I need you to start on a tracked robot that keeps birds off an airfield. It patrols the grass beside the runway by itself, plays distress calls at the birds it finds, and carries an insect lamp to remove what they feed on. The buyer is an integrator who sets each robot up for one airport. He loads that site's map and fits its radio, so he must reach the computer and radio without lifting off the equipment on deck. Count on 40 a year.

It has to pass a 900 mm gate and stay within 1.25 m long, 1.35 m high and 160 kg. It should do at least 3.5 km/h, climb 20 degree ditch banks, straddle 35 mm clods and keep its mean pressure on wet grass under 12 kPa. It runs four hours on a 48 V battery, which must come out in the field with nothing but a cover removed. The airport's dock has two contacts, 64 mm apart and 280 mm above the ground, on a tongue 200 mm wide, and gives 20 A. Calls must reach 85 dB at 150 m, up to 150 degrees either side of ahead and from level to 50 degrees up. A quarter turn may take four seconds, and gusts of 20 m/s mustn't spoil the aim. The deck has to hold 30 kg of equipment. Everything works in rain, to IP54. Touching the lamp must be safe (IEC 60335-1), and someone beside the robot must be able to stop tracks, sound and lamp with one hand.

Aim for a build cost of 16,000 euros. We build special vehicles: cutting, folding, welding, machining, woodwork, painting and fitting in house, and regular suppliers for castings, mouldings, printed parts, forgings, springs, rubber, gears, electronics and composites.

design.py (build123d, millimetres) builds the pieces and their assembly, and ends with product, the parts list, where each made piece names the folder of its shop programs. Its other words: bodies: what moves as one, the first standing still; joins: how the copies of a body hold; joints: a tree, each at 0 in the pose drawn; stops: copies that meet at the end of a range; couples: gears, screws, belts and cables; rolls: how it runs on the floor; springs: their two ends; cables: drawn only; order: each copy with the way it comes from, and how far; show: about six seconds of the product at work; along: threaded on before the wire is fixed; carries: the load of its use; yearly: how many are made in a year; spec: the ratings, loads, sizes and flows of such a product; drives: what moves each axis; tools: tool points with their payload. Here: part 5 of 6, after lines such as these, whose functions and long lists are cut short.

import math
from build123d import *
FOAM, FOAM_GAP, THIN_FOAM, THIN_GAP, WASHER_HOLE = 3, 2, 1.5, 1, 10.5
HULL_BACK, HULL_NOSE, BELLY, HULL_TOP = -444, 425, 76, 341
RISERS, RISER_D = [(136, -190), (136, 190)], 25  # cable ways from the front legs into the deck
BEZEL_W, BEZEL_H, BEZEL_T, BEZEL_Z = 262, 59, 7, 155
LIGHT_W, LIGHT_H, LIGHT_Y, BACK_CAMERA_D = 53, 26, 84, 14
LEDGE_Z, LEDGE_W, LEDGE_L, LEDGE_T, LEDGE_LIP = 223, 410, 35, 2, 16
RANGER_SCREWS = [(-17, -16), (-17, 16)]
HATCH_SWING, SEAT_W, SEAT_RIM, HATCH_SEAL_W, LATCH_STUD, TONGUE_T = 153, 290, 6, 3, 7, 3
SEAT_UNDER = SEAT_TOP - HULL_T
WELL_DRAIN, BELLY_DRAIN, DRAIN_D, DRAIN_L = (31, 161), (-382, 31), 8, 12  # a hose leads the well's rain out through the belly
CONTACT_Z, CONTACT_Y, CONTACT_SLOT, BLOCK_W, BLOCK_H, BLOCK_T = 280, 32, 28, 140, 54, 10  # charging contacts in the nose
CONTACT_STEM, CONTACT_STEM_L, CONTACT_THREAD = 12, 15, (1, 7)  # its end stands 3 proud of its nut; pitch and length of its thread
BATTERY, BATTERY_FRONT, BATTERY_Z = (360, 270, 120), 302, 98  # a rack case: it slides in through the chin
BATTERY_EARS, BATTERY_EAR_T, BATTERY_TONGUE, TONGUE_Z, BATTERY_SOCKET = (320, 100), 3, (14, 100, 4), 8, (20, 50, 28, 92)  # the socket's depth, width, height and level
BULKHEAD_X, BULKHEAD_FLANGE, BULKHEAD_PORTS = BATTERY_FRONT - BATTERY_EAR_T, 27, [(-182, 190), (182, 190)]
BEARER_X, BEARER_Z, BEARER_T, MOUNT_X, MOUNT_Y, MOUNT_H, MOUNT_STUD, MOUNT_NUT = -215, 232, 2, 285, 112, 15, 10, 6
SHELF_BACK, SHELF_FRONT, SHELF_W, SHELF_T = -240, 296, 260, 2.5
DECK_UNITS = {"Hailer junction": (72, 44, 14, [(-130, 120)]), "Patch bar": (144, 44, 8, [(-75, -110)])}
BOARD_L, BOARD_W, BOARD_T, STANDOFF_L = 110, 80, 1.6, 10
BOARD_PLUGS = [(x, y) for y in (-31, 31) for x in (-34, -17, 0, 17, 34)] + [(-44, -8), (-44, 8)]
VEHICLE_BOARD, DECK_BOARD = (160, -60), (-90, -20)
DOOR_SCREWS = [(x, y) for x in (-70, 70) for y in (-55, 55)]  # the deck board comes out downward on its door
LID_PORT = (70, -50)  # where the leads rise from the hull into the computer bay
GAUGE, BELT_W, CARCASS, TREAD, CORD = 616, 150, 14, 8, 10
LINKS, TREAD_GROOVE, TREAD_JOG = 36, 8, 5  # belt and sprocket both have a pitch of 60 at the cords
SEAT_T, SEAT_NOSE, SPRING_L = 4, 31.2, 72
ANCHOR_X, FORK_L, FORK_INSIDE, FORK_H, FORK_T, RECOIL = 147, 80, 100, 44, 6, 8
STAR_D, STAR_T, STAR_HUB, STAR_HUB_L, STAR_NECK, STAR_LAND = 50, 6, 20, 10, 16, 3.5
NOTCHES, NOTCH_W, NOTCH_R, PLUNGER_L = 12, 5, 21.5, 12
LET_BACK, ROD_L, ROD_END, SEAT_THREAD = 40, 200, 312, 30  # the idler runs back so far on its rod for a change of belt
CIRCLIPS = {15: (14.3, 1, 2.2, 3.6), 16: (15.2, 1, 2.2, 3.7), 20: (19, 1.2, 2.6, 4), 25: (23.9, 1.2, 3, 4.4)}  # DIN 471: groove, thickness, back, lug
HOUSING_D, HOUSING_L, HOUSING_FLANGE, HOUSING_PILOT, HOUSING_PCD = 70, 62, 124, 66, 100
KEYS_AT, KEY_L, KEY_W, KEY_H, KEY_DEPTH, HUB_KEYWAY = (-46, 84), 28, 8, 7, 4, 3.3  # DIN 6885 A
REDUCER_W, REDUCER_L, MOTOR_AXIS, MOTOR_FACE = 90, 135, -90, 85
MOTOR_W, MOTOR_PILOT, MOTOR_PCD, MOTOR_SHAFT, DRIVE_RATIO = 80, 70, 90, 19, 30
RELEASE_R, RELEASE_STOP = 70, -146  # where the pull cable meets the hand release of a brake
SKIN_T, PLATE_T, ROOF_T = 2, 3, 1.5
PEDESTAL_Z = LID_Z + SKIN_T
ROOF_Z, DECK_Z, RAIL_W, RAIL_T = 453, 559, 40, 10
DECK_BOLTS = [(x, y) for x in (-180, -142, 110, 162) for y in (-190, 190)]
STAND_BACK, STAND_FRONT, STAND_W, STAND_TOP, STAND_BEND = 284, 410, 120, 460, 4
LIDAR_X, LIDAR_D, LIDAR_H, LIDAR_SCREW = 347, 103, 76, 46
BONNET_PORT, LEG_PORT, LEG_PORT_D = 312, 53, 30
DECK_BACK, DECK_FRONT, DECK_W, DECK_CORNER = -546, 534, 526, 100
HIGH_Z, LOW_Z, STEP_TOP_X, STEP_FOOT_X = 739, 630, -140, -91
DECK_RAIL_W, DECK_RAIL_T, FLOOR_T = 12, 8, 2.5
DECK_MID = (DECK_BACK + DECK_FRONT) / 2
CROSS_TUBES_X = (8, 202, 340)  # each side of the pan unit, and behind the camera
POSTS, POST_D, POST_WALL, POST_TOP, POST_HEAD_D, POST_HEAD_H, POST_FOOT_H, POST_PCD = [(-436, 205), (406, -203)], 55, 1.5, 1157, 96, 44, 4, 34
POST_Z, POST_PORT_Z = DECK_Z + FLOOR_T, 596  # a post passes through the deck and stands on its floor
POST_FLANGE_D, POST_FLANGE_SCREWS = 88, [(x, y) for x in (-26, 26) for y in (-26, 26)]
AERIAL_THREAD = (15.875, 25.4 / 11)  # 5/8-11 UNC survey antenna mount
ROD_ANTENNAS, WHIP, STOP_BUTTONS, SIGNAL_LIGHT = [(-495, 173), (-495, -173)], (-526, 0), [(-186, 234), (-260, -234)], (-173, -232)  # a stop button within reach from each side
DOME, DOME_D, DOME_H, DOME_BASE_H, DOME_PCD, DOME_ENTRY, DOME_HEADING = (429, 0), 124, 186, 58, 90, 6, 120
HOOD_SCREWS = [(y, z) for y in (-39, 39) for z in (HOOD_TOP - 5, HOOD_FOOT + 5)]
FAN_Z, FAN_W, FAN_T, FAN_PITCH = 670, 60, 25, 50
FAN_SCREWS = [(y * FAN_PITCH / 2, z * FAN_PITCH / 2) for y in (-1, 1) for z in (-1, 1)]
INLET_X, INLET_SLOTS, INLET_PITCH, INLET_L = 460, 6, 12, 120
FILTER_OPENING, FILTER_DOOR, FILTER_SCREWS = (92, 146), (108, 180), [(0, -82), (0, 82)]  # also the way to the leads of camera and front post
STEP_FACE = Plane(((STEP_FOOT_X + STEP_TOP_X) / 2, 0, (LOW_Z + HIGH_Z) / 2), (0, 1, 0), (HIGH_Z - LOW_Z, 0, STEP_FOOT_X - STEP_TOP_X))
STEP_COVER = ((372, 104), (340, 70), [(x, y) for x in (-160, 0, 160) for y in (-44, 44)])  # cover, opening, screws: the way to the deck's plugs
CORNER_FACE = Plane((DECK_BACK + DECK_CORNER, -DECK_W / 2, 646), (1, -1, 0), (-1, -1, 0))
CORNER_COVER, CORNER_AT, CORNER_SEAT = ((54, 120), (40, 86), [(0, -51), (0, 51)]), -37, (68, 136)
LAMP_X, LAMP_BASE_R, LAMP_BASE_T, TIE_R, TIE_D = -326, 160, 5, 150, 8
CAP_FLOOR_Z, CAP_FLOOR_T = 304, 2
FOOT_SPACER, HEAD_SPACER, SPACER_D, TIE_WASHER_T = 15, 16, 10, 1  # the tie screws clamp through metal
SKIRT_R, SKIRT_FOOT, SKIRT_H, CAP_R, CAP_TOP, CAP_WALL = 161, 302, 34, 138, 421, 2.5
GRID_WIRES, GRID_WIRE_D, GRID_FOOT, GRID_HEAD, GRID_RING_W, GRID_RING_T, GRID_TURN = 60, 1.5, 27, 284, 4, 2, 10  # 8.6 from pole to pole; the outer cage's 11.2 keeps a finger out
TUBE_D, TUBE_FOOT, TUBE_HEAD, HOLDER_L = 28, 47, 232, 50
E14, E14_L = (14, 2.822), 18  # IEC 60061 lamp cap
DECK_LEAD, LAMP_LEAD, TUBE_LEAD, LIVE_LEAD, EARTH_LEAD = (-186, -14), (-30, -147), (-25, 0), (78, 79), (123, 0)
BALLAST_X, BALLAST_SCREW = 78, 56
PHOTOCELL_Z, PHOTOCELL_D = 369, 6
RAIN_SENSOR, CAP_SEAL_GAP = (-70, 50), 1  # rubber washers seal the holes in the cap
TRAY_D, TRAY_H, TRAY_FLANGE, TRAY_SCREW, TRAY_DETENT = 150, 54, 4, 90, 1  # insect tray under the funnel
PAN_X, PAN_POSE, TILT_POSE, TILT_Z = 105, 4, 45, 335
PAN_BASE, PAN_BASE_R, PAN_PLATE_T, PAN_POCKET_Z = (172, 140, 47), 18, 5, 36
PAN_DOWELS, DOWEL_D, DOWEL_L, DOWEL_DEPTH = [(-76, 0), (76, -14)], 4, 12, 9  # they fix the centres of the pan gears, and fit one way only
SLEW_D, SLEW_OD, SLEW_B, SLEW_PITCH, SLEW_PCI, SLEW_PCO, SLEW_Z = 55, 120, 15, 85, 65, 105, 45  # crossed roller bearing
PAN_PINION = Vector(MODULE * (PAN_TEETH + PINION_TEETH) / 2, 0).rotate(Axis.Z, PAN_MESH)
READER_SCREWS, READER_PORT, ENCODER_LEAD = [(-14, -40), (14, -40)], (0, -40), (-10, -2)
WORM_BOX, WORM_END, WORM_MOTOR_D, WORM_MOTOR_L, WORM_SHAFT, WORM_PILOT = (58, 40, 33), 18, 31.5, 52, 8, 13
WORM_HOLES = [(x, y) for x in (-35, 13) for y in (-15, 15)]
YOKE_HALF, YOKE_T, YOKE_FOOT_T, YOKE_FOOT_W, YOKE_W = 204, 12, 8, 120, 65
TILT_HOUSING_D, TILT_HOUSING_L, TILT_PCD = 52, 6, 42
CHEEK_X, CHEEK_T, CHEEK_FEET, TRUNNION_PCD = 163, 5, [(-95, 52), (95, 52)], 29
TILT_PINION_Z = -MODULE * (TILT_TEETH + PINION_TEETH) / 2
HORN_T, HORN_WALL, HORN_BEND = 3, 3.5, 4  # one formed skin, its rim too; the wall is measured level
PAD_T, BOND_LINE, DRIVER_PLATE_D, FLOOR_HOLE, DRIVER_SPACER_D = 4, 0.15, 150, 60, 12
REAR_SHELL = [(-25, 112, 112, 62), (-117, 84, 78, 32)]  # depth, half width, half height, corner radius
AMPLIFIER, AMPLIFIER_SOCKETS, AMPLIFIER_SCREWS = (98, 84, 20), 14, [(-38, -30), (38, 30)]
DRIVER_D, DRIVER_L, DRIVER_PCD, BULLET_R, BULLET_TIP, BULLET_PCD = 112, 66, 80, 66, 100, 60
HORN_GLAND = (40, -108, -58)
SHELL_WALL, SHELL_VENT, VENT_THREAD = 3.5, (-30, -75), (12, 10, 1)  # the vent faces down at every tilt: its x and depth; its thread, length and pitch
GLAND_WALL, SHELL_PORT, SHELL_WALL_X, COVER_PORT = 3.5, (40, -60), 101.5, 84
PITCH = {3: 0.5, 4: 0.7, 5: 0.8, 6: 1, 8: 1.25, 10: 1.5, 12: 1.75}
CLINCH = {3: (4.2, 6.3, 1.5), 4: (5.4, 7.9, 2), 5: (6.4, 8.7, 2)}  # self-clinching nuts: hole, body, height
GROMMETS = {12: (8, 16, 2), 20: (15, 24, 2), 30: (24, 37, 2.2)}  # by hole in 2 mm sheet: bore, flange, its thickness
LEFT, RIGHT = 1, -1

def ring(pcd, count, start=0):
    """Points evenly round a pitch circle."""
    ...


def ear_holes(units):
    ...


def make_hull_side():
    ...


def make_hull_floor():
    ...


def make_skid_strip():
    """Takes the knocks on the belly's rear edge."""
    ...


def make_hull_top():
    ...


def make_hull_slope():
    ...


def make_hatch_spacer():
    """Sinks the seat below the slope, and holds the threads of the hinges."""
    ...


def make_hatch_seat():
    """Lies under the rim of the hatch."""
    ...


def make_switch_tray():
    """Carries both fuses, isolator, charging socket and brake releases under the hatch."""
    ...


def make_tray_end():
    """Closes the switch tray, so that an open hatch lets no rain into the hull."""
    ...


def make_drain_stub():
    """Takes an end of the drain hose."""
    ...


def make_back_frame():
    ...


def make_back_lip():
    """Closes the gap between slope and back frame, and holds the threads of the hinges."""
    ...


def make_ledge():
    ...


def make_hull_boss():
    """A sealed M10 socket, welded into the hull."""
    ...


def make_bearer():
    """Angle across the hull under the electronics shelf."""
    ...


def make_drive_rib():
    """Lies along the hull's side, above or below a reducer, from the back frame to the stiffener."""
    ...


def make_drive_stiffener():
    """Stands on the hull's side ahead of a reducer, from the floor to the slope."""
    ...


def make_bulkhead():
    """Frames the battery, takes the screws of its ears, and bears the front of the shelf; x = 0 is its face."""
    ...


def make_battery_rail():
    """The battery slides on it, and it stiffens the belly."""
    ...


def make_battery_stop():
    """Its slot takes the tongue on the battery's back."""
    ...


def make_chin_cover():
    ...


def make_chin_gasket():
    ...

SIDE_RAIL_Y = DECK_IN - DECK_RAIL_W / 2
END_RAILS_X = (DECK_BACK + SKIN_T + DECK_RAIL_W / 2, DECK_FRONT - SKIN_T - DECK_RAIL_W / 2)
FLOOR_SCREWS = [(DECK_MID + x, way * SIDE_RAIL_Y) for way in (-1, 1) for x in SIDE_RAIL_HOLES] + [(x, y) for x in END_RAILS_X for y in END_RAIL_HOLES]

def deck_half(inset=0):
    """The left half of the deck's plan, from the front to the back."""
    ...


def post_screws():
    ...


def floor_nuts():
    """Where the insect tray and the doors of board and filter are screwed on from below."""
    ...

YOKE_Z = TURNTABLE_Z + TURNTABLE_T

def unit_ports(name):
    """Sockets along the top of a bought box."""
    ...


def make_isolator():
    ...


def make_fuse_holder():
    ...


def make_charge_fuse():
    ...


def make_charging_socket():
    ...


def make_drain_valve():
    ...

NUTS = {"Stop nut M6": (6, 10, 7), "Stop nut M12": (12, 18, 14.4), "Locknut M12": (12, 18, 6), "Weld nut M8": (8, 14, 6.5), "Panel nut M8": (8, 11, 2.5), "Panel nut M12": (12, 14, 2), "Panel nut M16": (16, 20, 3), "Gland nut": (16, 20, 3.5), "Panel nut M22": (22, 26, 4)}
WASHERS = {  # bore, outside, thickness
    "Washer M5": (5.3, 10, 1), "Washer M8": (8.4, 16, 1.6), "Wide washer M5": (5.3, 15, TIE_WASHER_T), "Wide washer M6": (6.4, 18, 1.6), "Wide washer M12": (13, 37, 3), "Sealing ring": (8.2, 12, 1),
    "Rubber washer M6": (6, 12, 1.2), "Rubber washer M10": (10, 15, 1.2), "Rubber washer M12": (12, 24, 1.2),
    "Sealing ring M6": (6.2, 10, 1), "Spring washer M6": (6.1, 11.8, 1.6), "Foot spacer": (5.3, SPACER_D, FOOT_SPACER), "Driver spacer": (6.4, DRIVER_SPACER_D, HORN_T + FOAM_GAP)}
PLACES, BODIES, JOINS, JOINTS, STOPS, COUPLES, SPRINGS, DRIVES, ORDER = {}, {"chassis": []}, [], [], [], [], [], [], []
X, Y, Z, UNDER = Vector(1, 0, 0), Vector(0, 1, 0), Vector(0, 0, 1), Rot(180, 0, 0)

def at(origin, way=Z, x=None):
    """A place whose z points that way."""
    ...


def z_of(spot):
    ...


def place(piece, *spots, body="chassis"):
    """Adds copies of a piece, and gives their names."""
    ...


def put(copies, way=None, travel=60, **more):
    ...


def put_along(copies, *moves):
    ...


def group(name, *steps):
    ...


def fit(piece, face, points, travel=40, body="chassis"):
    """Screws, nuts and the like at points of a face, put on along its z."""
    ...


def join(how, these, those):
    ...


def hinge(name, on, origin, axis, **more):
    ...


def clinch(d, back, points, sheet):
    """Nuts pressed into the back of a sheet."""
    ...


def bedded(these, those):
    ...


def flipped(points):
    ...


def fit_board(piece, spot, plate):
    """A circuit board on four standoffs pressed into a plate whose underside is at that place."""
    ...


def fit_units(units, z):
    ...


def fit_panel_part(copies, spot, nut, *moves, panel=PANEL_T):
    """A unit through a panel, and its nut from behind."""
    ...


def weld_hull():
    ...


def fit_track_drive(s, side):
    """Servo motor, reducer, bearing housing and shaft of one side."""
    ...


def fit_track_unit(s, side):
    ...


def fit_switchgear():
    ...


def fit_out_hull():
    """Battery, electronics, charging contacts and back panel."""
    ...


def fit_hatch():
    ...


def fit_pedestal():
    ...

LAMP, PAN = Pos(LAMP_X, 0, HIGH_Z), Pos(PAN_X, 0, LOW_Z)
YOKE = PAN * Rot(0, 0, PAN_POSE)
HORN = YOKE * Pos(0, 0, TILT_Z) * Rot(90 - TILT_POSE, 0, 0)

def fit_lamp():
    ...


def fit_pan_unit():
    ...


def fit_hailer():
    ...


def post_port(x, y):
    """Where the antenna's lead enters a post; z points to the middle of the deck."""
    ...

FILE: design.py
def build_post(name, x, y, z, deck):
    """A post goes down through the deck's top at that height, and its flange is screwed on there."""
    tube, seat = place("Post", Pos(x, y, POST_Z + POST_FOOT_H) * Rot(0, 0, 180 * (x > 0))), Pos(x, y, z)
    foot, head, flange = place("Post foot", Pos(x, y, POST_Z)), place("Post head", Pos(x, y, POST_TOP - POST_HEAD_H)), place("Post flange", seat)
    join("weld", tube, foot + head + flange)  # TIG, ground flush; the flange is tacked with the post in its deck
    bedded(flange, deck)
    return [
        clinch(5, seat * Pos(0, 0, -SKIN_T) * UNDER, POST_FLANGE_SCREWS, deck), put(group(name, put(tube), put(flange, -Z, 200), put(foot, -Z), put(head, Z)), Z, 200),
        *[put_along(place("Cap screw M5x8", *[seat * Pos(*p, SKIN_T) for p in POST_FLANGE_SCREWS if p[0] * way > 0]), Z * 20, X * way * 30, Z * (POST_TOP - z)) for way in (-1, 1)]]


def fit_aerial(x, y):
    top, port = Pos(x, y, POST_TOP), post_port(x, y)
    return [put_along(place("Grommet 12", port), z_of(port) * 12, -Z * 60), put(place("Aerial base", top) + place("Aerial radome", top), Z)]


def fit_cover(name, face, screws, seat, t=SKIN_T):
    """A cover on its gasket; a washer at each screw holds the gap."""
    gasket = place(f"{name} gasket", face)
    join("glue", seat, gasket)
    return [
        put(gasket, z_of(face), 30), fit("Washer M5", face, screws, 20), put(place(f"{name} cover", face * Pos(0, 0, THIN_GAP)), z_of(face), 30),
        fit("Button screw M5x8", face * Pos(0, 0, THIN_GAP + t), screws, 20)]


def fit_camera():
    foot = Pos(*DOME, LOW_Z)
    spot = foot * Rot(0, 0, DOME_HEADING)
    base, fork = place("Dome camera body", spot), place("Dome camera fork", spot, body="camera pan")
    ball = place("Dome camera ball", spot, body="camera tilt") + place("Dome camera window", spot, body="camera tilt")
    hinge("camera pan", "chassis", foot.position, Z, range=[-170 - DOME_HEADING, 170 - DOME_HEADING])
    hinge("camera tilt", "camera pan", (spot * Pos(0, 0, DOME_H - DOME_D / 2)).position, -Plane(spot).y_dir, range=[0, 90])
    DRIVES.extend({"joint": joint, "by": by, "rated": 0.3, "peak": 0.6, "speed": 160} for joint, by in (("camera pan", base + fork), ("camera tilt", fork + ball[:1])))
    return [put(place("Grommet 20", foot), Z), put(base + fork + ball, Z), fit("Cap screw M4x8", foot * Pos(0, 0, -SKIN_T) * UNDER, ring(DOME_PCD, 3))]


def fit_deck():
    top, walls = place("Deck top", Pos()), place("Left deck wall", Pos()) + place("Right deck wall", Pos())
    rail_z = DECK_Z + FLOOR_T
    side_rails = place("Deck side rail", *[Pos(DECK_MID, s * SIDE_RAIL_Y, rail_z) for s in (LEFT, RIGHT)])
    end_rails = place("Deck end rail", *[Pos(x, 0, rail_z) * Rot(0, 0, 90) for x in END_RAILS_X])
    tubes = place("Cross tube", *[Pos(x, 0, LOW_Z - SKIN_T - 12.5) for x in CROSS_TUBES_X])
    doublers = place("Antenna doubler", *[Pos(x, y, HIGH_Z - SKIN_T) for x, y in ROD_ANTENNAS])
    coaming = place("Lamp coaming", LAMP)
    for these, those in ((walls, top + end_rails + tubes), (walls[:1], walls[1:] + side_rails[:1]), (walls[1:], side_rails[1:]), (top, tubes + doublers + coaming)):
        join("weld", these, those)  # TIG, ground flush outside
    high = lambda p: Pos(*p, HIGH_Z)
    stern, guard = at((DECK_BACK, 0, 0), -X, Y), at((DECK_BACK + SKIN_T + FAN_T, 0, FAN_Z), X)
    (x0, y0), (x1, y1) = deck_half()[:2]
    reflectors = [place("Reflector", at(((x0 + x1) / 2, s * (y0 + y1) / 2, (DECK_Z + LOW_Z) / 2), (1, s, 0), (1, -s, 0))) for s in (LEFT, RIGHT)]
    for wall, reflector in zip(walls, reflectors):
        join("glue", [wall], reflector)
    step_at, corner_at = Location(STEP_FACE), Location(CORNER_FACE) * Pos(CORNER_AT, 0, -SKIN_T)
    seat, hood = place("Corner seat", corner_at), place("Vent hood", Pos(DECK_BACK, 0))
    join("weld", walls[1:], seat)
    nutted_seat = group("corner seat", put(seat), clinch(5, corner_at * Pos(0, 0, -SKIN_T) * UNDER, CORNER_COVER[2], seat))
    bedded(hood, walls)
    light = place("Signal light base", high(SIGNAL_LIGHT)) + place("Signal light lens", high(SIGNAL_LIGHT))
    join("glue", light[:1], light[1:])  # bonded by its maker
    buttons = []
    for spot, name in zip(STOP_BUTTONS, ("left stop button", "right stop button")):
        buttons.append(place("Stop button body", high(spot)) + place("Stop button head", high(spot), body=name))
        JOINTS.append({"name": name, "type": "slide", "on": "chassis", "moves": name, "at": [*spot, HIGH_Z], "axis": [0, 0, -1], "range": [0, 4], "holds_by": buttons[-1]})
    shell = group(
        "deck", put(top), clinch(5, step_at * Pos(0, 0, -SKIN_T) * UNDER, STEP_COVER[2], top), put(walls[:1], Y), put(walls[1:], -Y), put(tubes, -Z), put(side_rails + end_rails, -Z),
        put(doublers, -Z), put(coaming, Z), put(nutted_seat, -z_of(corner_at), 30),
        *build_post("rear post", *POSTS[0], HIGH_Z, top), *build_post("front post", *POSTS[1], LOW_Z, top),
        *[clinch(3, at((DECK_BACK + SKIN_T, 0, 0), X), [p for p in HOOD_SCREWS if p[0] * s > 0], [wall]) for s, wall in zip((LEFT, RIGHT), walls)],
        put(place("Fan", at((DECK_BACK + SKIN_T, 0, FAN_Z), X)), X, 25), fit("Button screw M4x10", stern * Pos(0, -FAN_Z), FAN_SCREWS),
        put(place("Fan guard", guard), X, 25), fit("Button screw M4x10", guard * Pos(0, 0, SKIN_T), FAN_SCREWS, 20),
        put(hood, -X), fit("Button screw M3x6", stern * Pos(0, 0, 2), flipped(HOOD_SCREWS)),
        *fit_pan_unit(), *fit_aerial(*POSTS[0]), *fit_aerial(*POSTS[1]),
        *[step for p in ROD_ANTENNAS for step in fit_panel_part(place("Rod antenna", high(p)), high(p), "Panel nut M16", -Z * 190, panel=SKIN_T + PLATE_T)],
        *fit_panel_part(place("Whip antenna", high(WHIP)), high(WHIP), "Panel nut M8", -Z * 20, X * 30, -Z * 170),
        *[step for p, button in zip(STOP_BUTTONS, buttons) for step in fit_panel_part(button, high(p), "Panel nut M22", -Z * 60, -Y * math.copysign(30, p[1]), -Z * 130)],
        *fit_panel_part(light, high(SIGNAL_LIGHT), "Panel nut M22", -Z * 60, Y * 30, -Z * 130),
        *fit_camera(), put(reflectors[0], X), put(reflectors[1], X), *fit_lamp())
    floor, underside, tray = place("Deck floor", Pos(0, 0, DECK_Z)), Pos(0, 0, DECK_Z) * UNDER, Pos(LAMP_X, 0, DECK_Z)
    inlet = Pos(INLET_X, 0, DECK_Z)
    grille, mat = place("Filter door", inlet), place("Air filter", inlet)
    join("glue", grille, mat)
    filter_door = group("filter door", put(grille), put(mat, Z))
    wired_floor = group(
        "deck floor", put(floor), clinch(4, Pos(0, 0, rail_z), floor_nuts(), floor), clinch(4, underside, flipped(ear_holes(DECK_UNITS)), floor), *fit_units(DECK_UNITS, rail_z))
    bushes = fit("Riser bush", Pos(0, 0, rail_z), RISERS)
    join("press", bushes["put"], floor)  # their snap fingers aren't drawn
    door_at = Pos(*DECK_BOARD, DECK_Z - PLATE_T)
    door = place("Board door", door_at)
    controller = group("board door", put(door), *fit_board("Deck board", door_at, door))
    ORDER.extend([
        put(wired_floor, Z), fit("Cap screw M8x12", Pos(0, 0, rail_z), DECK_BOLTS), bushes, put(shell, Z, 100),
        fit("Button screw M5x12", underside, flipped(FLOOR_SCREWS), 20), fit("Button screw M6x12", underside, flipped(post_screws()), 20),
        put_along(controller, -Z * 40, -X * 320), fit("Thumb screw", door_at * UNDER, DOOR_SCREWS, 20),
        put(filter_door, -Z, 15), fit("Thumb screw", inlet * Pos(0, 0, -SKIN_T) * UNDER, FILTER_SCREWS, 20),
        *fit_cover("Step", step_at, STEP_COVER[2], top), *fit_cover("Corner", corner_at, CORNER_COVER[2], seat),  # they close once the leads are plugged
        put_along(place("Insect tray", tray), -Z * (TRAY_H + 5), -X * 320), fit("Thumb screw", tray * Pos(0, 0, TRAY_DETENT - TRAY_FLANGE) * UNDER, [(0, -TRAY_SCREW), (0, TRAY_SCREW)], 20)])


weld_hull()
fit_switchgear()
for way, name in ((LEFT, "left"), (RIGHT, "right")):
    fit_track_drive(way, name)
fit_hatch()
fit_out_hull()
for way, name in ((LEFT, "left"), (RIGHT, "right")):
    fit_track_unit(way, name)
fit_pedestal()
fit_deck()
fit_hailer()


# ---------------------------------------------------------------- the product

WHITE, YELLOW, YELLOW_PAINT, BLACK = "#dfe3e3 paint", "#f7bd0a plastic", "#f7bd0a paint", "#17191d plastic"
STEEL, SHEET, BAR, PRINT = "mild steel S235", "aluminium 5052-H32", "aluminium 6061-T6", "PA12"
MADE = {
    (STEEL, WHITE): [
        "Hull side", "Hull floor", "Hull top", "Hull slope", "Hatch spacer", "Hatch seat", "Switch tray", "Tray end", "Drain stub", "Back frame", "Back lip", "Ledge", "Hull boss", "Bearer",
        "Drive rib", "Drive stiffener", "Bulkhead", "Battery rail", "Battery stop"],
    ("structural steel S355", "black paint"): ["Track frame", "Spring beam", "Arm plate", "Arm tube", "Arm bridge", "Arm stop", "Idler fork"],
    (SHEET, WHITE): [
        "Pedestal base", "Pedestal side", "Pedestal back", "Pedestal front", "Left rear leg", "Right rear leg", "Roof frame", "Roof", "Lidar stand", "Stand side",
        "Left deck wall", "Right deck wall", "Deck top", "Antenna doubler", "Deck floor", "Board door", "Filter door", "Step cover", "Corner cover", "Corner seat", "Hatch", "Back panel",
        "Chin cover", "Lamp coaming", "Post flange"],
    (BAR, WHITE): ["Front leg", "Pedestal rail", "Deck side rail", "Deck end rail", "Cross tube", "Post", "Post foot", "Post head", "Bonnet sleeve"],
    (SHEET, "#24272b paint"): ["Side plate", "Beam plug", "Yoke foot", "Yoke upright", "Cheek", "Drive cheek", "Horn back", "Tilt cap"],
    (SHEET, "aluminium"): ["Shelf", "Lid packer", "Lamp plug", "Driver plate"],
    (SHEET, "black anodised aluminium"): ["Throat plate"],
    (BAR, "aluminium"): ["Drive housing", "Bearing spacer", "Recoil seat", "Idler bush", "Turntable", "Cap rod"],
    (BAR, "#8097a3 paint"): ["Pan base", "Pan plate"],
    (BAR, "black anodised aluminium"): ["Pan skirt", "Tilt housing", "Tilt collar"],
    ("aluminium 7075-T6", "aluminium"): ["Fixed axle", "Arm axle", "Idler axle", "Pivot", "Standoff", "Sprocket hub", "Pan gear", "Tilt gear"],
    ("alloy steel 42CrMo4", "blackened steel"): ["Drive shaft", "Pinion"],
    ("stainless steel 304", "stainless steel"): ["End washer", "Tie rod", "Grid ring", "Live ring", "Grid wire"],
    ("stainless steel 303", "stainless steel"): ["Trunnion", "Star wheel"],
    ("spring steel", "black paint"): ["Road spring", "Recoil spring"],
    ("copper", "nickel"): ["Charging contact"],
    ("PA6", BLACK): ["Sprocket", "Roller", "Approach roller", "Idler", "Spring seat"],
    ("acetal (POM)", BLACK): ["Contact block", "Skid strip", "Rim frame"],
    ("foam", "black foam"): [
        "Hull gasket", "Back gasket", "Hatch gasket", "Bezel gasket", "Contact gasket", "Roof gasket", "Step gasket", "Corner gasket", "Horn gasket",
        "Chin gasket", "Tray gasket", "Driver gasket", "Throat gasket"],
    ("ASA", YELLOW): ["Lamp cap"],
    (SHEET, YELLOW_PAINT): ["Cap floor"],
    (BAR, YELLOW_PAINT): ["Head spacer"],
    (PRINT, YELLOW_PAINT): ["Lamp base", "Cap collar"],
    ("ASA", BLACK): ["Horn flare"],
    ("aluminium 3003-H14", "aluminium"): ["Funnel"],
    (PRINT, "#17191d paint"): ["Light bezel", "Tube steady", "Horn block", "Horn shell", "Throat", "Gear cover", "Motor cover"],
    (PRINT, "#1c2433 paint"): ["Driver cover"],
    (PRINT, "#d9dad6 paint"): ["Vent hood", "Insect tray"],
    ("FR4", "green"): ["Vehicle board", "Deck board"],
}


def bought(name, material, finish, grams, *threads, **more):
    return {"bought": name, "material": material, "finish": finish, "grams": grams, **({"threads": [t for some in threads for t in some]} if threads else {}), **more}


def threads(d, points, z0, z1, male=False, pitch=None):
    return [{"male": male, "d": d, "pitch": pitch or PITCH[d], "from": [x, y, z0], "to": [x, y, z1]} for x, y in points]


def stud(d, length, pitch=None):
    return threads(d, [(0, 0)], 0, -length, True, pitch)


MOTOR = "brushless servo motor 48 V 500 W 3000 rpm, 80 mm flange, with 2 N m spring brake, its hand release lever, and 2500 line encoder"
REDUCER = "right-angle planetary reducer 30:1, size 90, 25 mm hollow output"
PAN_MOTOR, TILT_MOTOR = (f"worm gear motor 24 V {rating}, 58 x 40, 13 pilot, shaft 8 x 24 on ball bearings, cross-drilled" for rating in ("30 rpm, 1.8 N m", "10 rpm, 3.5 N m"))
SLEW = "bolted crossed roller bearing 55 x 120 x 15, static 29.5 kN"
STOP = "latching emergency stop switch, 22 mm hole, yellow collar, 2 NC contacts, 24 V 3 A"
SIGNAL, AERIAL = "panel signal beacon 24 V 1 W, green dome 50 mm, M22 stem", "multi-band satellite antenna 72 mm, 5/8-11 stud"
LATCH = "miniature sealed quarter-turn latch with detent and coin slot, 12 mm hole"
CAMERA, RANGER, HINGE = "outdoor pan-tilt-zoom dome camera 24 V 12 W with its two stepper drives, IP66", "laser ranging sensor 24 V 1 W, IP67", "stainless torque hinge 30 x 30, 0.35 N m"
BOUGHT = {
    "Track": bought(f"rubber track {BELT_W} x 60 x {LINKS} with steel cords and two rows of drive lugs", "rubber", "#2b2e33 rubber", 7000),
    "Track motor case": bought(MOTOR, "aluminium", "black paint", 1250),
    "Track motor shaft": bought(MOTOR, "steel", "steel", 700),
    "Track motor brake": bought(MOTOR, "steel", "zinc steel", 550),
    "Track motor encoder": bought(MOTOR, "PA6", BLACK, 100),
    "Reducer case": bought(
        REDUCER, "aluminium", "aluminium", 2300, threads(8, ring(HOUSING_PCD, 4, 45), 0, -15),
        [{"male": False, "d": 6, "pitch": 1, "from": [MOTOR_FACE, y, MOTOR_AXIS + z], "to": [MOTOR_FACE - 13, y, MOTOR_AXIS + z]} for y, z in ring(MOTOR_PCD, 4, 45)]),
    "Reducer input": bought(REDUCER, "steel", "steel", 250),
    "Reducer output": bought(REDUCER, "steel", "steel", 850),
    **{f"Bearing {size} {part} ring": {"bought": f"BEARING {size}", "grams": grams} for size, both in (("6004", (24, 45)), ("6205", (44, 84)), ("6002", (10, 20))) for part, grams in zip(("inner", "outer"), both)},
    **{f"Circlip {d}": bought(f"shaft circlip DIN 471 {d} x {t}, groove {groove}", "spring steel", "blackened spring steel", d / 15, flexible=True) for d, (groove, t, _, _) in CIRCLIPS.items()},
    "Shaft seal": bought("rotary shaft seal 30 x 52 x 7, type AS, nbr", "rubber", "black rubber", 20),
    "Tolerance ring": bought("tolerance ring AN 42 x 12, 1 mm waves, for a 44 mm bore", "stainless spring steel 301", "stainless steel", 3.5),
    "O-ring": {"bought": "ORING 114x2"},
    "Contact O-ring": {"bought": "ORING 9x1.5"},
    "V-ring": bought("V-ring seal VL-120, nbr", "rubber", "black rubber", 8),
    "Bore seal": bought("split sealing insert for a 30 mm bore, cables 8 and 3", "rubber EPDM", "black rubber", 8),
    "Key": bought(f"parallel key DIN6885 A {KEY_W} x {KEY_H} x {KEY_L}, steel C45", "steel C45", "bright steel", 12),
    "Pivot bush": bought("flanged plain bush 16 x 18 x 17, flange 24, plastic", "filled pa6 with solid lubricant", "dark grey plastic", 1.6),
    "Battery": bought("LiFePO4 battery 48 V 30 Ah with protection board and thermistor, in a slide-in case", "steel", "#27496d paint", 14500),
    "Rubber mount": bought("rubber buffer mount 20 x 15 M6, stud and tapped hole", "rubber", "black rubber", 18, stud(6, MOUNT_STUD), threads(6, [(0, 0)], MOUNT_H, MOUNT_H - MOUNT_NUT)),
    "Servo driver": bought("servo driver 48 V 15 A, 40 A peak, CANopen", "aluminium", "black paint", 380),
    "Contactor": bought("DC contactor 48 V 100 A with precharge, 24 V coil", "PA6", BLACK, 300),
    "Fuse block": bought("distribution block 58 V 100 A, six ways with electronic fuses that reset at power-up", "PA6", "grey plastic", 200),
    "Minus bar": bought("covered busbar 58 V 150 A, eight ways", "PA6", BLACK, 130),
    "Hailer converter": bought("DC converter 48 V to 27.5 V 15 A, fused input", "aluminium", "aluminium", 420),
    "Logic converter": bought("DC converter 48 V to 24 V 10 A", "aluminium", "aluminium", 280),
    "Charge diode": bought("ideal blocking diode module 60 V 30 A, two inputs, with a charger-present contact", "aluminium", "black paint", 70),
    "Computer": bought("passively cooled navigation and vision computer 24 V 30 W", "aluminium", "dark grey paint", 950),
    "Satellite receiver": bought("dual-antenna RTK satellite receiver with inertial sensor, 24 V 3 W", "aluminium", "#30609a paint", 230),
    "Router": bought("cellular and radio router with network switch, 24 V 6 W", "aluminium", "black paint", 270),
    "Hailer junction": bought("junction block with keyed sockets 30 V 20 A", "PA6", "grey plastic", 60),
    "Lid junction": bought("through block with four pairs of keyed sockets 30 V 20 A", "PA6", "grey plastic", 75),
    "Patch bar": bought("patch bar with five SMA couplers and one M12 network coupler", "aluminium", "aluminium", 70),
    "Latch body": bought(LATCH, "zinc", "chrome", 4, stud(12, LATCH_STUD, 1)),
    "Latch knob": bought(LATCH, "zinc", "chrome", 4, threads(3, [(0, 0)], SEAT_UNDER - TONGUE_T, SEAT_UNDER - TONGUE_T + 7)),
    "Latch tongue": bought(LATCH, "steel", "zinc steel", 5),
    "Stop button body": bought(STOP, "PA6", "#e8c35a plastic", 40, stud(22, 14, 1.5)),
    "Stop button head": bought(STOP, "PA6", "#d8352e plastic", 14),
    "Signal light base": bought(SIGNAL, "PA6", BLACK, 35, stud(22, 14, 1.5)),
    "Signal light lens": bought(SIGNAL, "PC", "#8fe0a8 plastic", 15),
    "Isolator": bought("battery isolator switch 48 V 100 A", "PA6", "#c0281e plastic", 90, stud(22, 14, 1.5)),
    "Fuse holder": bought("panel fuse holder with fuse 58 V 60 A", "PA6", BLACK, 45, stud(22, 14, 1.5)),
    "Charge fuse": bought("panel fuse holder with fuse 58 V 25 A", "PA6", BLACK, 35, stud(22, 14, 1.5)),

    "Charging socket": bought("keyed charging socket 60 V 20 A, IP67, with a 24 V 3 A pilot contact that the plug opens", "zinc", "nickel", 35, stud(22, 14, 1.5)),
    "Brake release knob": bought("twist-lock pull knob for a Bowden cable, M22 stem", "PA6", "#e8c35a plastic", 30, stud(22, 14, 1.5)),
    "Drain valve": bought("duckbill drain valve for a 12 mm hole", "silicone", "grey rubber", 1),
    "Rod antenna": bought("glass-fibre rod antenna 270 mm, N bulkhead", "glass fibre", "#c3cbd0 plastic", 130, stud(16, 16, 1)),
    "Whip antenna": bought("whip antenna 100 mm, bulkhead", "TPE", BLACK, 20, stud(8, 12, 0.75)),
    "Aerial base": bought(AERIAL, "aluminium", "#c9a36a paint", 90, stud(AERIAL_THREAD[0], 14, AERIAL_THREAD[1])),
    "Aerial radome": bought(AERIAL, "ASA", "white plastic", 40),
    "Lidar": bought("16-line lidar 24 V 8 W, IP67", "aluminium", "#1b1e22 paint", 830),
    "Dome camera body": bought(CAMERA, "aluminium", "#c5dcda paint", 400, threads(4, ring(DOME_PCD, 3), 0, 9)),
    "Dome camera fork": bought(CAMERA, "aluminium", "#c5dcda paint", 300),
    "Dome camera ball": bought(CAMERA, "aluminium", "#c5dcda paint", 450),
    "Dome camera window": bought(CAMERA, "PC", "#0c0e12 plastic", 10),
    "Reflector": bought("self-adhesive reflector 116 x 52", "acrylic", "#ff5040 plastic", 25),
    "Fan": bought("axial fan 60 x 60 x 25, 24 V 2 W, tapped frame", "PBT-GF30", BLACK, 64, threads(4, FAN_SCREWS, 0, FAN_T)),
    "Fan guard": bought("finger guard for a 60 mm fan", "PA6", BLACK, 5),
    "Air filter": bought("air filter mat G3, IP54, 140 x 86, with self-adhesive rim", "foam", "dark grey foam", 6),
    "Back light": bought("LED work light 24 V 5 W, IP67", "PC", "#b9b79f plastic", 45),
    "Back camera": bought("flush reversing camera 24 V 1 W, IP67", "PC", BLACK, 15),
    "Ranger case": bought(RANGER, "aluminium", "aluminium", 55, threads(3, RANGER_SCREWS, 0, 7)),
    "Ranger window": bought(RANGER, "PC", "#4a2320 plastic", 1),
    "Hinge fixed leaf": bought(HINGE, "stainless steel 304", "stainless steel", 8),
    "Hinge moving leaf": bought(HINGE, "stainless steel 304", "stainless steel", 6),
    "Lamp tube": bought("UV LED insect lamp 24 V 10 W, 365 nm, tubular, E14 cap", "glass", "#cdbff0 glass", 70, threads(E14[0], [(0, 0)], TUBE_HEAD, TUBE_HEAD + E14_L - 2, True, E14[1])),
    "Tube holder": bought("weatherproof E14 lamp holder with M5 stud", "PBT-GF30", "#2d2b28 plastic", 30, stud(5, 8), threads(E14[0], [(0, 0)], HOLDER_L, HOLDER_L - E14_L - 1, pitch=E14[1])),
    "Insulator": bought("standoff insulator 5 kV, M4 both ends", "bakelite", "#2d2b28 plastic", 8, threads(4, [(0, 0)], 0, 8), threads(4, [(0, 0)], 20, 12)),
    "Ballast": bought(
        "lamp driver and 3 kV grid supply 24 V 20 W, limited to 2 mA and 45 uC (IEC 60335-1), with short-circuit cut-out and inputs for a rain sensor and a photocell", "aluminium", "black paint", 320),
    "Cable tie": bought("cable tie 3 x 100, UV-proof", "PA6", "white plastic", 0.3, flexible=True),
    "Photocell": bought("sealed daylight sensor 5 V for a 6 mm hole", "PC", "#4a2320 plastic", 1),
    "Rain sensor": bought("flat capacitive rain sensor 5 V, M12 stem, IP67", "PA6", YELLOW, 8, stud(12, 10, 1)),
    "Eye bolt": bought("ring bolt M6, 33 mm ring", "steel", "blackened steel", 16, stud(6, 14)),
    "Slew bearing outer ring": bought(SLEW, "bearing steel", "ground steel", 631),
    "Slew bearing inner ring": bought(SLEW, "bearing steel", "ground steel", 369, threads(5, ring(SLEW_PCI, 8), SLEW_B, 0)),
    **{f"{axis} motor": bought(name, "zinc alloy", "zinc alloy", 390, threads(4, WORM_HOLES, 0, -6.5)) for axis, name in (("Pan", PAN_MOTOR), ("Tilt", TILT_MOTOR))},
    **{f"{axis} motor shaft": bought(name, "steel", "steel", 22) for axis, name in (("Pan", PAN_MOTOR), ("Tilt", TILT_MOTOR))},
    "Pan encoder ring": bought("magnetic scale ring 54 x 40, absolute", "steel", "blackened steel", 45),
    "Pan encoder reader": bought("absolute magnetic encoder reader 5 V, SSI on RS-422", "zinc", "zinc", 25),
    "Tilt encoder": bought("absolute on-axis magnetic encoder 5 V, SSI on RS-422, IP67", "aluminium", "black paint", 45),
    "Encoder magnet": bought("disc magnet 6 x 3, diametrically magnetised", "magnet NdFeB", "nickel", 0.6),
    "Compression driver": bought(
        "neodymium compression driver 150 W with thermistor, 136 dB in its horn", "steel", "black paint", 2700, threads(6, ring(DRIVER_PCD, 4, 45), 0, 13)),
    "Amplifier": bought("class D amplifier module 27.5 V 150 W with sound player and thermal fold-back", "aluminium", "aluminium", 380, threads(4, AMPLIFIER_SCREWS, 0, 8)),
    "Shell vent": bought("pressure-equalising membrane vent M12 x 1 with its sealing ring, IP68", "PA6", BLACK, 2, stud(*VENT_THREAD)),
    "Gland": {"bought": "GLAND M16", "finish": "white plastic"},
    "Thumb screw": bought("knurled thumb screw DIN 464 M4 x 8", "stainless steel 304", "stainless steel", 8, stud(4, 8)),
    "Tension rod": {"bought": f"ROD M12x{ROD_L}"},
    "Ball plunger": bought(f"spring plunger with ball M5 x {PLUNGER_L}, slotted, 14 N", "stainless steel 303", "stainless steel", 1.3, stud(5, PLUNGER_L)),
    "Shoulder screw": bought("shoulder screw 10 x 10, M8, ISO 7379, 12.9", "alloy steel 12.9", "blackened steel", 20, threads(8, [(0, 0)], -2.8, -13, True)),
    **{f"Washer M{d}": {"bought": f"ISO7089 M{d}", "finish": "stainless steel"} for d in (5, 8)},
    **{f"Wide washer M{d}": bought(f"large washer ISO 7093 M{d} x {WASHERS[f'Wide washer M{d}'][1]}", "stainless steel 304", "stainless steel", grams) for d, grams in ((5, 1.2), (6, 2.8), (12, 22))},
    "Foot spacer": bought(f"aluminium round spacer M5 x {FOOT_SPACER}, plain, outside {SPACER_D}", "aluminium", "aluminium", 2.3),
    "Driver spacer": bought(f"aluminium round spacer M6 x {HORN_T + FOAM_GAP}, plain, outside {DRIVER_SPACER_D}", "aluminium", "black anodised aluminium", 1.1),
    "Sealing ring": bought("flat sealing ring DIN 7603 8 x 12 x 1, aluminium, for M8", "aluminium", "aluminium", 0.2),
    "Sealing ring M6": bought("flat sealing ring DIN 7603 6 x 10 x 1, aluminium, for M6", "aluminium", "aluminium", 0.1),
    **{f"Rubber washer M{d}": bought(f"flat EPDM sealing washer {d} x {WASHERS[f'Rubber washer M{d}'][1]} x 1.2", "rubber EPDM", "black rubber", d / 25) for d in (6, 10, 12)},
    "Spring washer M6": bought("spring lock washer M6, DIN 127 B, 6.1 x 11.8 x 1.6", "spring steel", "zinc steel", 0.9),
    "Cross pin": bought("slotted spring pin ISO 8752 3 x 14", "spring steel", "blackened spring steel", 0.5),
    "Dowel": {"bought": f"ISO2338 {DOWEL_D}x{DOWEL_L}"},
    **{f"Clinch nut M{d}": {"bought": f"CLINCH M{d}"} for d in CLINCH},
    **{f"Grommet {hole}": bought(f"rubber grommet for a {hole} mm hole, {hole} x {bore}, 2 mm panel", "rubber", "black rubber", hole / 8, flexible=True) for hole, (bore, _, _) in GROMMETS.items()},
    "Riser bush": bought("snap-in cable bush 25 x 22 x 14, nylon", "PA6", BLACK, 2),
    "Lead seal": bought("single-lead seal for a 3 mm cable in a 6 mm hole", "silicone", "grey rubber", 0.2),
    "Board standoff": {"bought": f"STANDOFF M3x{STANDOFF_L}"},
    "Insert M4": {"bought": "INSERT M4x8"},
    "Insert M5": {"bought": "INSERT M5x8"},
    "Gland nut": bought("gland locknut M16 x 1.5", "brass", "nickel", 4, threads(16, [(0, 0)], 0, 3.5, pitch=1.5)),
    **{f"Stop nut M{d}": {"bought": f"ISO7040 M{d}"} for d in (6, 12)},
    "Locknut M12": {"bought": "ISO4035 M12"},
    "Weld nut M8": bought("hexagon weld nut DIN 929 M8", STEEL, WHITE, 6, threads(8, [(0, 0)], 0, 6.5)),
    **{f"Panel nut M{d}": bought(f"panel nut M{d} x {pitch}", "brass", "nickel", grams, threads(d, [(0, 0)], 0, NUTS[f"Panel nut M{d}"][2], pitch=pitch)) for d, pitch, grams in ((8, 0.75, 1), (12, 1, 0.9), (16, 1, 3.5), (22, 1.5, 7))},
}
SCREW_STANDARDS = {"Cap": "ISO4762", "Button": "ISO7380", "Countersunk": "ISO10642", "Tapping": "TAPPING"}
SCREWS = {name: {"bought": f"{SCREW_STANDARDS[name.split()[0]]} {name.split()[-1]}", "finish": "stainless steel"} for name in PLACES if name.split()[0] in SCREW_STANDARDS and " screw " in name}
PIECES = {name: {"folder": name.lower().replace(" ", "_"), "material": material, "finish": finish} for (material, finish), names in MADE.items() for name in names} | BOUGHT | SCREWS
PIECES["Post head"]["threads"] = threads(AERIAL_THREAD[0], [(0, 0)], POST_HEAD_H, POST_HEAD_H - 14, pitch=AERIAL_THREAD[1])
PIECES["Recoil seat"]["threads"] = threads(12, [(0, 0)], -SEAT_T, SEAT_THREAD - SEAT_T)
PIECES["Star wheel"]["threads"] = threads(12, [(0, 0)], -FORK_T - STAR_LAND, STAR_T + STAR_HUB_L)
PIECES["Idler fork"]["threads"] = [{"male": False, "d": 5, "pitch": PITCH[5], "from": [-FORK_L, NOTCH_R, 0], "to": [FORK_T - FORK_L, NOTCH_R, 0]}]
PIECES["Charging contact"]["threads"] = threads(CONTACT_STEM, [(0, 0)], -CONTACT_STEM_L, CONTACT_THREAD[1] - CONTACT_STEM_L, True, CONTACT_THREAD[0]) + threads(6, [(0, 0)], -CONTACT_STEM_L, 18.5 - CONTACT_STEM_L)


# ---------------------------------------------------------------- cables

RED, DARK, BLUE, GREY, PALE = "red rubber", "black rubber", "blue rubber", "grey rubber", "white rubber"


def cable(d, finish, *corners, body="chassis"):
    """A cable through corners, each rounded to 3.5 diameters; the name of a body puts the corners after it on that body."""
    bodies, points = [], []
    for corner in corners:
        if isinstance(corner, str):
            body = corner
        else:
            bodies.append(body)
            points.append(Vector(corner))
    ways = [(b - a).normalized() for a, b in zip(points, points[1:])]
    stations = [(bodies[0], points[0], ways[0])]
    for on, p, before, after in zip(bodies[1:], points[1:], ways, ways[1:]):
        reach = 3.5 * d * math.tan(math.radians(before.get_angle(after)) / 2)
        stations += [(on, p - before * reach, before), (on, p + after * reach, after)]
    stations.append((bodies[-1], points[-1], ways[-1]))
    return {"d": d, "finish": finish, "through": [[on, [round(v, 2) for v in p], [round(v, 3) for v in way]] for on, p, way in stations]}


def port(piece, k, copy=0):
    return (PLACES[piece][copy] * Pos(*unit_ports(piece)[k])).position


def plug(board, k):
    return (PLACES[board][0] * Pos(*BOARD_PLUGS[k], BOARD_T)).position


def up(p, z):
    """From a socket straight up or down to the height of a run."""
    x, y, _ = p
    return [Vector(p), Vector(x, y, z)]


def down(z, p):
    return up(p, z)[::-1]


def link(d, finish, a, z, b):
    return cable(d, finish, *up(a, z), *down(z, b))


def in_frame(frame, *points):
    return [(frame * Pos(*p)).position for p in points]


def behind_tray(piece, offset, depth, run, copy=0, down_slope=0):
    """A terminal behind the switch tray, and a corner in line with it."""
    return in_frame(PLACES[piece][copy] * Pos(offset, down_slope, -depth), (0, 0, 0), (0, 0, -run))


def riser(side, u, v, z1):
    """In at the side of a front leg, and up into the deck."""
    x, y = RISERS[side == LEFT]
    return [(x + u, y - side * 60, PEDESTAL_Z + LEG_PORT + v), (x + u, y - side * v, PEDESTAL_Z + LEG_PORT + v), (x + u, y - side * v, z1)]


def power_riser(u, v, z1):
    return riser(LEFT, u, v, z1)


def data_riser(u, v, z1):
    return riser(RIGHT, u, v, z1)


def track_cables(s, k):
    """Motor, encoder, brake release, plus and minus of the drive on one side; k counts the sides."""
    motor, outer, inner = PLACES["Track motor case"][k], 5 * (1 - k), 5 * k
    socket, encoder, release = in_frame(motor, (MOTOR_W / 2 + 12, 0, -95), (29.5, 0, -162), (RELEASE_R, 0, RELEASE_STOP))
    return [
        cable(7, "orange rubber", *up(socket, 230), (socket.X, s * 172, 230), (socket.X, s * 172, 318), *down(318, port("Servo driver", outer, k))),
        cable(5, GREY, *up(encoder, 206), (encoder.X, s * 160, 206), (encoder.X, s * 160, 312), *down(312, port("Servo driver", outer + 3, k))),
        cable(5, GREY, *behind_tray("Brake release knob", 0, 24, 62, k), (-200, s * 44, 200), (-140, s * 60, release.Z), (-76, s * 60, release.Z), (-76, release.Y, release.Z), release),
        link(6, RED, port("Contactor", 3 - 3 * k), 319, port("Servo driver", inner + 4, k)),
        link(6, DARK, port("Servo driver", (outer + 4, inner + 3)[k], k), 318 + 12 * k, port("Minus bar", 1 + k)),
    ]


def hull_cables():
    socket_x, socket_z = BATTERY_FRONT + BATTERY_SOCKET[0], BATTERY_Z + BATTERY_SOCKET[3]
    battery = lambda y, port_y, port_z: [(socket_x, y, socket_z), (socket_x + 28, y, socket_z), (socket_x + 28, port_y, port_z), (BULKHEAD_X - 15, port_y, port_z)]  # out to a grommet
    fuses, minus, board = lambda k: port("Fuse block", k), lambda k: port("Minus bar", k), lambda k: plug("Vehicle board", k)
    diode, contact = lambda k: port("Charge diode", k), lambda y: [(HULL_NOSE - 11.5, y, CONTACT_Z), (380, y, CONTACT_Z)]
    diode_minus = diode(1) + 5 * X  # beside the two poles of its contact
    stern = lambda depth, y, z=BEZEL_Z: (HULL_BACK + depth, y, z)
    gully = lambda y, z, x: [(SHELF_BACK - 24, y, BEZEL_Z + z - 255), (SHELF_BACK - 24, y, z), (x, y, z)]  # up behind the shelf, and along its middle
    lid = lambda u, v, z0, z1: [(LID_PORT[0] + u, LID_PORT[1] + v, z) for z in (z0, z1)]
    junction = lambda k, z, y, top: [(port("Lid junction", k).X, y, z), (port("Lid junction", k).X, y, top), *down(top, port("Lid junction", k))]  # up into the computer bay
    well, belly = (in_frame(stub, (0, 0, DRAIN_L), (0, 0, DRAIN_L + 32)) for stub in PLACES["Drain stub"])
    return [
        cable(7, RED, *battery(-14, *BULKHEAD_PORTS[0]), (-40, -170, 205), (-130, -64, 200), (-190, -60, 176), *behind_tray("Fuse holder", -4, 40, 46)[::-1]),
        cable(7, RED, *behind_tray("Fuse holder", 5, 40, 26), *behind_tray("Isolator", -5, 40, 26)[::-1]),
        cable(7, RED, *behind_tray("Isolator", 5, 40, 46), (-250, 5, 180), (-250, 5, 308), (-90, 5, 308), *down(314, fuses(4))),
        cable(7, DARK, *battery(14, *BULKHEAD_PORTS[1]), (-50, 170, 200), (-50, 170, 300), *down(300, minus(0))),
        cable(4, RED, *behind_tray("Charging socket", -4, 24, 50), (-256, 20, 190), (-256, 20, 266), (205, 20, 266), (235, -20, 294), *down(294, diode(0))),
        cable(4, DARK, *behind_tray("Charging socket", 4, 24, 40), (-256, 66, 198), (-256, 66, 284), (-215, 128, 287), (-20, 128, 287), *down(287, minus(3))),
        cable(4, RED, *contact(-CONTACT_Y), (330, -CONTACT_Y, 304), *down(304, diode(3))),
        cable(4, DARK, *contact(CONTACT_Y), (300, 128, 287), (100, 128, 287), *down(287, minus(6))),
        cable(4, RED, *up(diode(2), 300), (232, -110, 300), (232, -146, 286), (-250, -146, 286), (-250, -130, 204), *behind_tray("Charge fuse", -4, 40, 38)[::-1]),
        cable(4, RED, *behind_tray("Charge fuse", 4, 40, 22), *behind_tray("Isolator", -3, 40, 22, down_slope=-7)[::-1]),
        cable(3, GREY, *behind_tray("Charging socket", 0, 24, 30, down_slope=-6), (-272, 40, 210), (-272, -3, 273), (10, -3, 273), (35, -3, 290), (56, -20, 290), *down(290, board(11))),
        cable(3, GREY, *up(diode(1), 291), (240, -100, 291), (110, -104, 291), *down(291, board(10))),
        link(7, RED, fuses(5), 322, port("Contactor", 1)),
        link(5, RED, port("Contactor", 2), 316, port("Hailer converter", 0)),
        link(5, DARK, port("Hailer converter", 3), 308, minus(5)),
        link(4, RED, fuses(3), 314, port("Logic converter", 0)),
        link(4, DARK, port("Logic converter", 3), 333, minus(7)),
        link(2, DARK, fuses(7), 309, minus(4) - 4 * X),
        cable(2, DARK, *up(diode_minus, 290), (diode_minus.X, 102, 290), (50, 102, 290), *down(290, minus(4) + 4 * X)),
        *track_cables(LEFT, 0), *track_cables(RIGHT, 1),
        link(4, BLUE, port("Logic converter", 1), 322, board(4)),
        cable(3, DARK, *up(board(0), 338), (60, 100, 338), *down(338, port("Contactor", 5))),
        *[cable(4, GREY, *up(board(1 + k), 278 - 5 * k), (board(1 + k).X, -120 - 5 * k, 278 - 5 * k), (-30, -120 - 5 * k, 278 - 5 * k), (-74, -120 - 5 * k, 334 + 4 * k), *down(334 + 4 * k, port("Servo driver", 2, k))) for k in (0, 1)],
        cable(3, DARK, stern(20, -LIGHT_Y), stern(31, -LIGHT_Y), stern(31, -14), *gully(-14, 255, 40), (95, -20, 255), (110, -24, 272), *down(272, board(5))),
        cable(3, DARK, stern(20, LIGHT_Y), stern(31, LIGHT_Y), stern(31, 14), *gully(14, 255, 40), (100, 8, 276), *down(276, board(6))),
        cable(3, DARK, stern(-1, 0, LEDGE_Z + 8), stern(7, 0, LEDGE_Z + 8), stern(44, -8, 176), stern(66, -8, 161), *gully(-8, 261, 20), (50, -12, 280), (90, -12, 280), *down(280, board(7))),
        cable(3, GREY, stern(24, 0), *gully(0, 255, 20), (LID_PORT[0] + 6, -6, 255), (LID_PORT[0] + 6, -6, 290), *lid(6, 5, 322, 406), *down(406, port("Router", 3))),
        cable(5, BLUE, *up(port("Logic converter", 2), 329), *lid(-5, 5, 329, 432), *down(432, port("Computer", 5))),
        cable(4, GREY, *up(board(3), 300), *lid(0, -6, 300, 438), *down(438, port("Computer", 4))),
        cable(7, BLUE, *up(port("Hailer converter", 5), 314), *junction(3, 314, -43, 396)),
        cable(5, BLUE, *up(port("Logic converter", 4), 321), *junction(2, 321, -29, 389)),
        cable(4, GREY, *up(board(8), 300), *junction(1, 300, -24, 386)),
        cable(4, DARK, *up(board(9), 294), (150, -15, 294), *junction(0, 297, -24, 386)),
        cable(DRAIN_D + 2, DARK, *well, belly[0]),  # the well's drain hose
    ]


def pedestal_cables():
    computer, receiver, router = (lambda k, piece=piece: port(piece, k) for piece in ("Computer", "Satellite receiver", "Router"))
    return [
        link(4, GREY, computer(0), 430, router(4)),
        link(4, GREY, computer(11), 430, receiver(4)),
        cable(5, DARK, (LIDAR_X, 0, STAND_TOP), (LIDAR_X, 0, 435), (BONNET_PORT, 0, 400), (BONNET_PORT, 0, 350), (190, 0, 350), (140, -12, 425), (-20, 10, 444), *down(444, computer(3))),
    ]


def deck_cables():
    receiver, router, patch = lambda k: port("Satellite receiver", k), lambda k: port("Router", k), lambda k: port("Patch bar", k)
    board, junction, hull = lambda k: plug("Deck board", k), lambda k: port("Hailer junction", k), lambda k: port("Lid junction", k)
    aerial = lambda x, y: [(post_port(x, y) * Pos(0, 0, 25)).position, *down(POST_PORT_Z, (x, y, POST_TOP - 14))]
    landing = lambda k, z: [(patch(k).X + 25, -190, z), *down(z, patch(k))]  # from the riser to the patch bar
    pan_motor = (PAN * Pos(PAN_PINION) * Pos(WORM_END - WORM_BOX[0] - WORM_MOTOR_L - 2.5, 0, -WORM_BOX[2] / 2)).position
    tie, inside = -TIE_R - TIE_D / 2 - 2, CAP_FLOOR_Z + 18
    lamp = in_frame(
        LAMP, (*DECK_LEAD, -100), (*DECK_LEAD, 14), (tie, 0, 60), (tie, 0, 232), (-118, -100, 250), (*LAMP_LEAD, 236), (*LAMP_LEAD, inside), (20, -60, inside), (20, -34, inside), (BALLAST_X - 28, -34, inside))
    return [
        cable(7, BLUE, *up(hull(7), 400), *power_riser(-6, 0, 588), (-30, 160, 588), (-70, 140, 610), *down(610, junction(5))),
        cable(5, BLUE, *up(hull(6), 418), (139, 80, 414), *power_riser(3, 6, 599), (60, 110, 599), *down(599, board(9))),
        cable(4, GREY, *up(hull(5), 395), (66, 76, 394), *power_riser(4, -7, 593), (60, 100, 593), *down(593, board(8))),
        cable(4, DARK, *up(hull(4), 426), (120, 36, 426), (148, 70, 403), *power_riser(3, -1, 578), (100, 225, 578), (-80, 200, 578), (-130, 170, 598), *down(598, junction(4))),
        link(4, DARK, junction(3), 604, (*STOP_BUTTONS[0], HIGH_Z - 44)),
        cable(4, DARK, *up((STOP_BUTTONS[0][0], STOP_BUTTONS[0][1] - 6, HIGH_Z - 44), 670), (-165, -40, 670), *down(670, (*STOP_BUTTONS[1], HIGH_Z - 44))),  # on to the right stop button, round the funnel
        cable(3, DARK, *up(receiver(3), 407), *data_riser(6, 6, 587), *landing(4, 587)),
        cable(3, DARK, *up(receiver(2), 407), *data_riser(0, 6, 590), *landing(3, 590)),
        cable(4, GREY, *up(router(7), 401), (148, -90, 401), *data_riser(6, 0, 589), (40, -220, 590), *down(590, patch(5))),
        cable(4, GREY, *up(router(6), 414), (60, -110, 414), *data_riser(0, 0, 600), (-20, -70, 600), (-165, -78, 606), (-175, 60, 600), *down(600, junction(0))),
        cable(3, DARK, *up(router(2), 398), (-80, -128, 398), (90, -130, 398), *data_riser(-6, 0, 593), *landing(2, 593)),
        cable(3, DARK, *up(router(1), 402), (-60, -140, 402), (90, -136, 393), *data_riser(-5, -6, 596), *landing(1, 596)),
        cable(3, DARK, *up(router(0), 406), (-60, -152, 410), (20, -152, 410), (70, -122, 403), (100, -112, 390), (137, -112, 396), *data_riser(1, -6, 599), *landing(0, 599)),
        cable(4, GREY, *up(patch(11), 590), (20, -125, 590), (300, -125, 587), *down(587, (*DOME, LOW_Z + DOME_ENTRY))),
        cable(3, DARK, *up(patch(10), 597), (20, -135, 596), (310, POSTS[1][1], 596), *aerial(*POSTS[1])),
        cable(3, DARK, *up(patch(9), 622), (-200, -80, 622), (-222, 160, 610), *aerial(*POSTS[0])),
        cable(3, DARK, *up(patch(8), 600), (-380, -125, 600), (-440, -60, 600), *down(600, (*ROD_ANTENNAS[0], HIGH_Z - 16))),
        link(3, DARK, patch(7), 594, (*ROD_ANTENNAS[1], HIGH_Z - 16)),
        cable(3, DARK, *up(patch(6), 588), (-400, -140, 588), (-500, -60, 588), (-500, -60, 712), *down(712, (*WHIP, HIGH_Z - 12))),
        cable(4, DARK, *up(board(4), 589), (-20, -20, 589), (28, pan_motor.Y, 589), (32, pan_motor.Y, pan_motor.Z + 1), pan_motor),
        link(3, GREY, board(3), 594, (PAN_X + READER_PORT[0], READER_PORT[1], LOW_Z + PAN_PLATE_T)),
        link(4, DARK, board(6), 606, junction(1)),
        link(3, DARK, board(1), 640, (*SIGNAL_LIGHT, HIGH_Z - 36)),
        cable(3, DARK, *up(board(5), 630), (-230, 110, 630), (-420, 110, 630), (-490, 0, FAN_Z), (DECK_BACK + SKIN_T + FAN_T, 0, FAN_Z)),
        cable(3, DARK, *up(board(0), 632), (-230, -110, 632), (-420, -110, 639), *lamp),
    ]


def lamp_cables():
    low, high, (u, v) = CAP_FLOOR_Z + 22, CAP_FLOOR_Z + CAP_FLOOR_T + 40, TUBE_LEAD
    return [
        cable(3, "green rubber", *in_frame(LAMP, (BALLAST_X - 28, 24, low + 10), (u, 24, low + 10), (u, v, low + 10), (u, v, TUBE_HEAD + 38), (-14, v, TUBE_HEAD + 38))),
        cable(3, RED, *in_frame(LAMP, (LIVE_LEAD[0], BALLAST_SCREW - 8, low), (*LIVE_LEAD, low), (*LIVE_LEAD, GRID_HEAD))),
        cable(3, "green rubber", *in_frame(LAMP, (BALLAST_X + 28, 0, low), (*EARTH_LEAD, low), (*EARTH_LEAD, GRID_HEAD))),
        cable(2, GREY, *in_frame(LAMP, (BALLAST_X, -20, high), (BALLAST_X, -20, PHOTOCELL_Z), (-40, -40, PHOTOCELL_Z), (-100, 0, PHOTOCELL_Z), (8.5 - CAP_R, 0, PHOTOCELL_Z))),
        cable(2, GREY, *in_frame(LAMP, (BALLAST_X, 20, high), (BALLAST_X, 20, PHOTOCELL_Z), (*RAIN_SENSOR, PHOTOCELL_Z), (*RAIN_SENSOR, CAP_TOP + CAP_SEAL_GAP - 10))),
    ]


def hailer_cables():
    x, y, z = HORN_GLAND
    sockets, end, motor_side = REAR_SHELL[1][0] + AMPLIFIER_SOCKETS, AMPLIFIER[0] / 2 + 2, CHEEK_X - (WORM_BOX[2] + WORM_MOTOR_D) / 2
    loop = [(x, y, POST_Z + 4.5) for x, y in ((20, 100), (260, 100), (260, -100), (20, -100), (20, 0), (PAN_X, 0))]  # a metre of slack takes the twist of the pan axis
    inner_loop = [(x, y, POST_Z + 2) for x, y in ((50, 80), (240, 80), (240, -80), (50, -80), (50, -20), (PAN_X + ENCODER_LEAD[0], -20))]  # the same for the tilt encoder's lead
    arm, encoder = YOKE_T - YOKE_HALF + 3, -YOKE_HALF - TILT_HOUSING_L - 2.5
    return [
        cable(
            8, PALE, *up(port("Hailer junction", 2), 612), (-55, 100, 612), *loop, "pan", *in_frame(YOKE, (0, 0, YOKE_Z + 22)),
            "tilt", *in_frame(HORN, (x, y - 110, z), (x, -77, z), (x / 2, -69, sockets), (x / 2, -AMPLIFIER[1] / 2 - 2, sockets))),
        cable(
            3, DARK, *up(plug("Deck board", 2), 598), (-30, -10, 598), (5, 60, 578), (32, 80, 578), *inner_loop, (PAN_X + ENCODER_LEAD[0], ENCODER_LEAD[1], 598), "pan", *in_frame(
                YOKE, (*ENCODER_LEAD, YOKE_Z + 18), (-50, -18, YOKE_Z + YOKE_FOOT_T + 2), (arm, -18, YOKE_Z + YOKE_FOOT_T + 2), (arm, -18, 200),
                (arm, 44, 230), (encoder, 44, 250), (encoder, 0, 280), (encoder, 0, TILT_Z - TILT_HOUSING_D / 2))),
        cable(3, DARK, *in_frame(HORN, (-end, 0, sockets), (-72, 0, sockets), (-72, 0, -60), (-DRIVER_D / 2, 0, -60)), body="tilt"),
        cable(3, DARK, *in_frame(HORN, (end, 0, sockets), (68, 0, sockets), (68, *SHELL_PORT), (116, *SHELL_PORT), (116, COVER_PORT, TILT_PINION_Z), (motor_side, COVER_PORT, TILT_PINION_Z)), body="tilt"),
    ]


CABLES = hull_cables() + pedestal_cables() + deck_cables() + lamp_cables() + hailer_cables()


def copies(piece, shape):
    return [spot * shape for spot in PLACES[piece]]


if __name__ == "__main__":
    assembly = Compound(children=[
        *copies("Hull floor", make_hull_floor()),  # Hull floor
        *copies("Hull top", make_hull_top()),  # Hull top
        *copies("Hull slope", make_hull_slope()),  # Hull slope
        *copies("Hull side", make_hull_side()),  # Hull side
        *copies("Back frame", make_back_frame()),  # Back frame
        *copies("Back lip", make_back_lip()),  # Back lip
        *copies("Hull boss", make_hull_boss()),  # Hull boss
        *copies("Bearer", make_bearer()),  # Bearer
        *copies("Drive rib", make_drive_rib()),  # Drive rib
        *copies("Drive stiffener", make_drive_stiffener()),  # Drive stiffener
        *copies("Bulkhead", make_bulkhead()),  # Bulkhead
        *copies("Battery rail", make_battery_rail()),  # Battery rail
        *copies("Battery stop", make_battery_stop()),  # Battery stop
        *copies("Chin cover", make_chin_cover()),  # Chin cover
        *copies("Chin gasket", make_chin_gasket()),  # Chin gasket
        *copies("Hatch spacer", make_hatch_spacer()),  # Hatch spacer
        *copies("Hatch seat", make_hatch_seat()),  # Hatch seat
        *copies("Switch tray", make_switch_tray()),  # Switch tray
        *copies("Tray end", make_tray_end()),  # Tray end
        *copies("Drain stub", make_drain_stub()),  # Drain stub
        *copies("Drain valve", make_drain_valve()),  # Drain valve
        *copies("Skid strip", make_skid_strip()),  # Skid strip
        *copies("Ledge", make_ledge()),  # Ledge
        *copies("Fuse holder", make_fuse_holder()),  # Fuse holder
        *copies("Charge fuse", make_charge_fuse()),  # Charge fuse
        *copies("Isolator", make_isolator()),  # Isolator
        *copies("Charging socket", make_charging_socket()),  # Charging socket
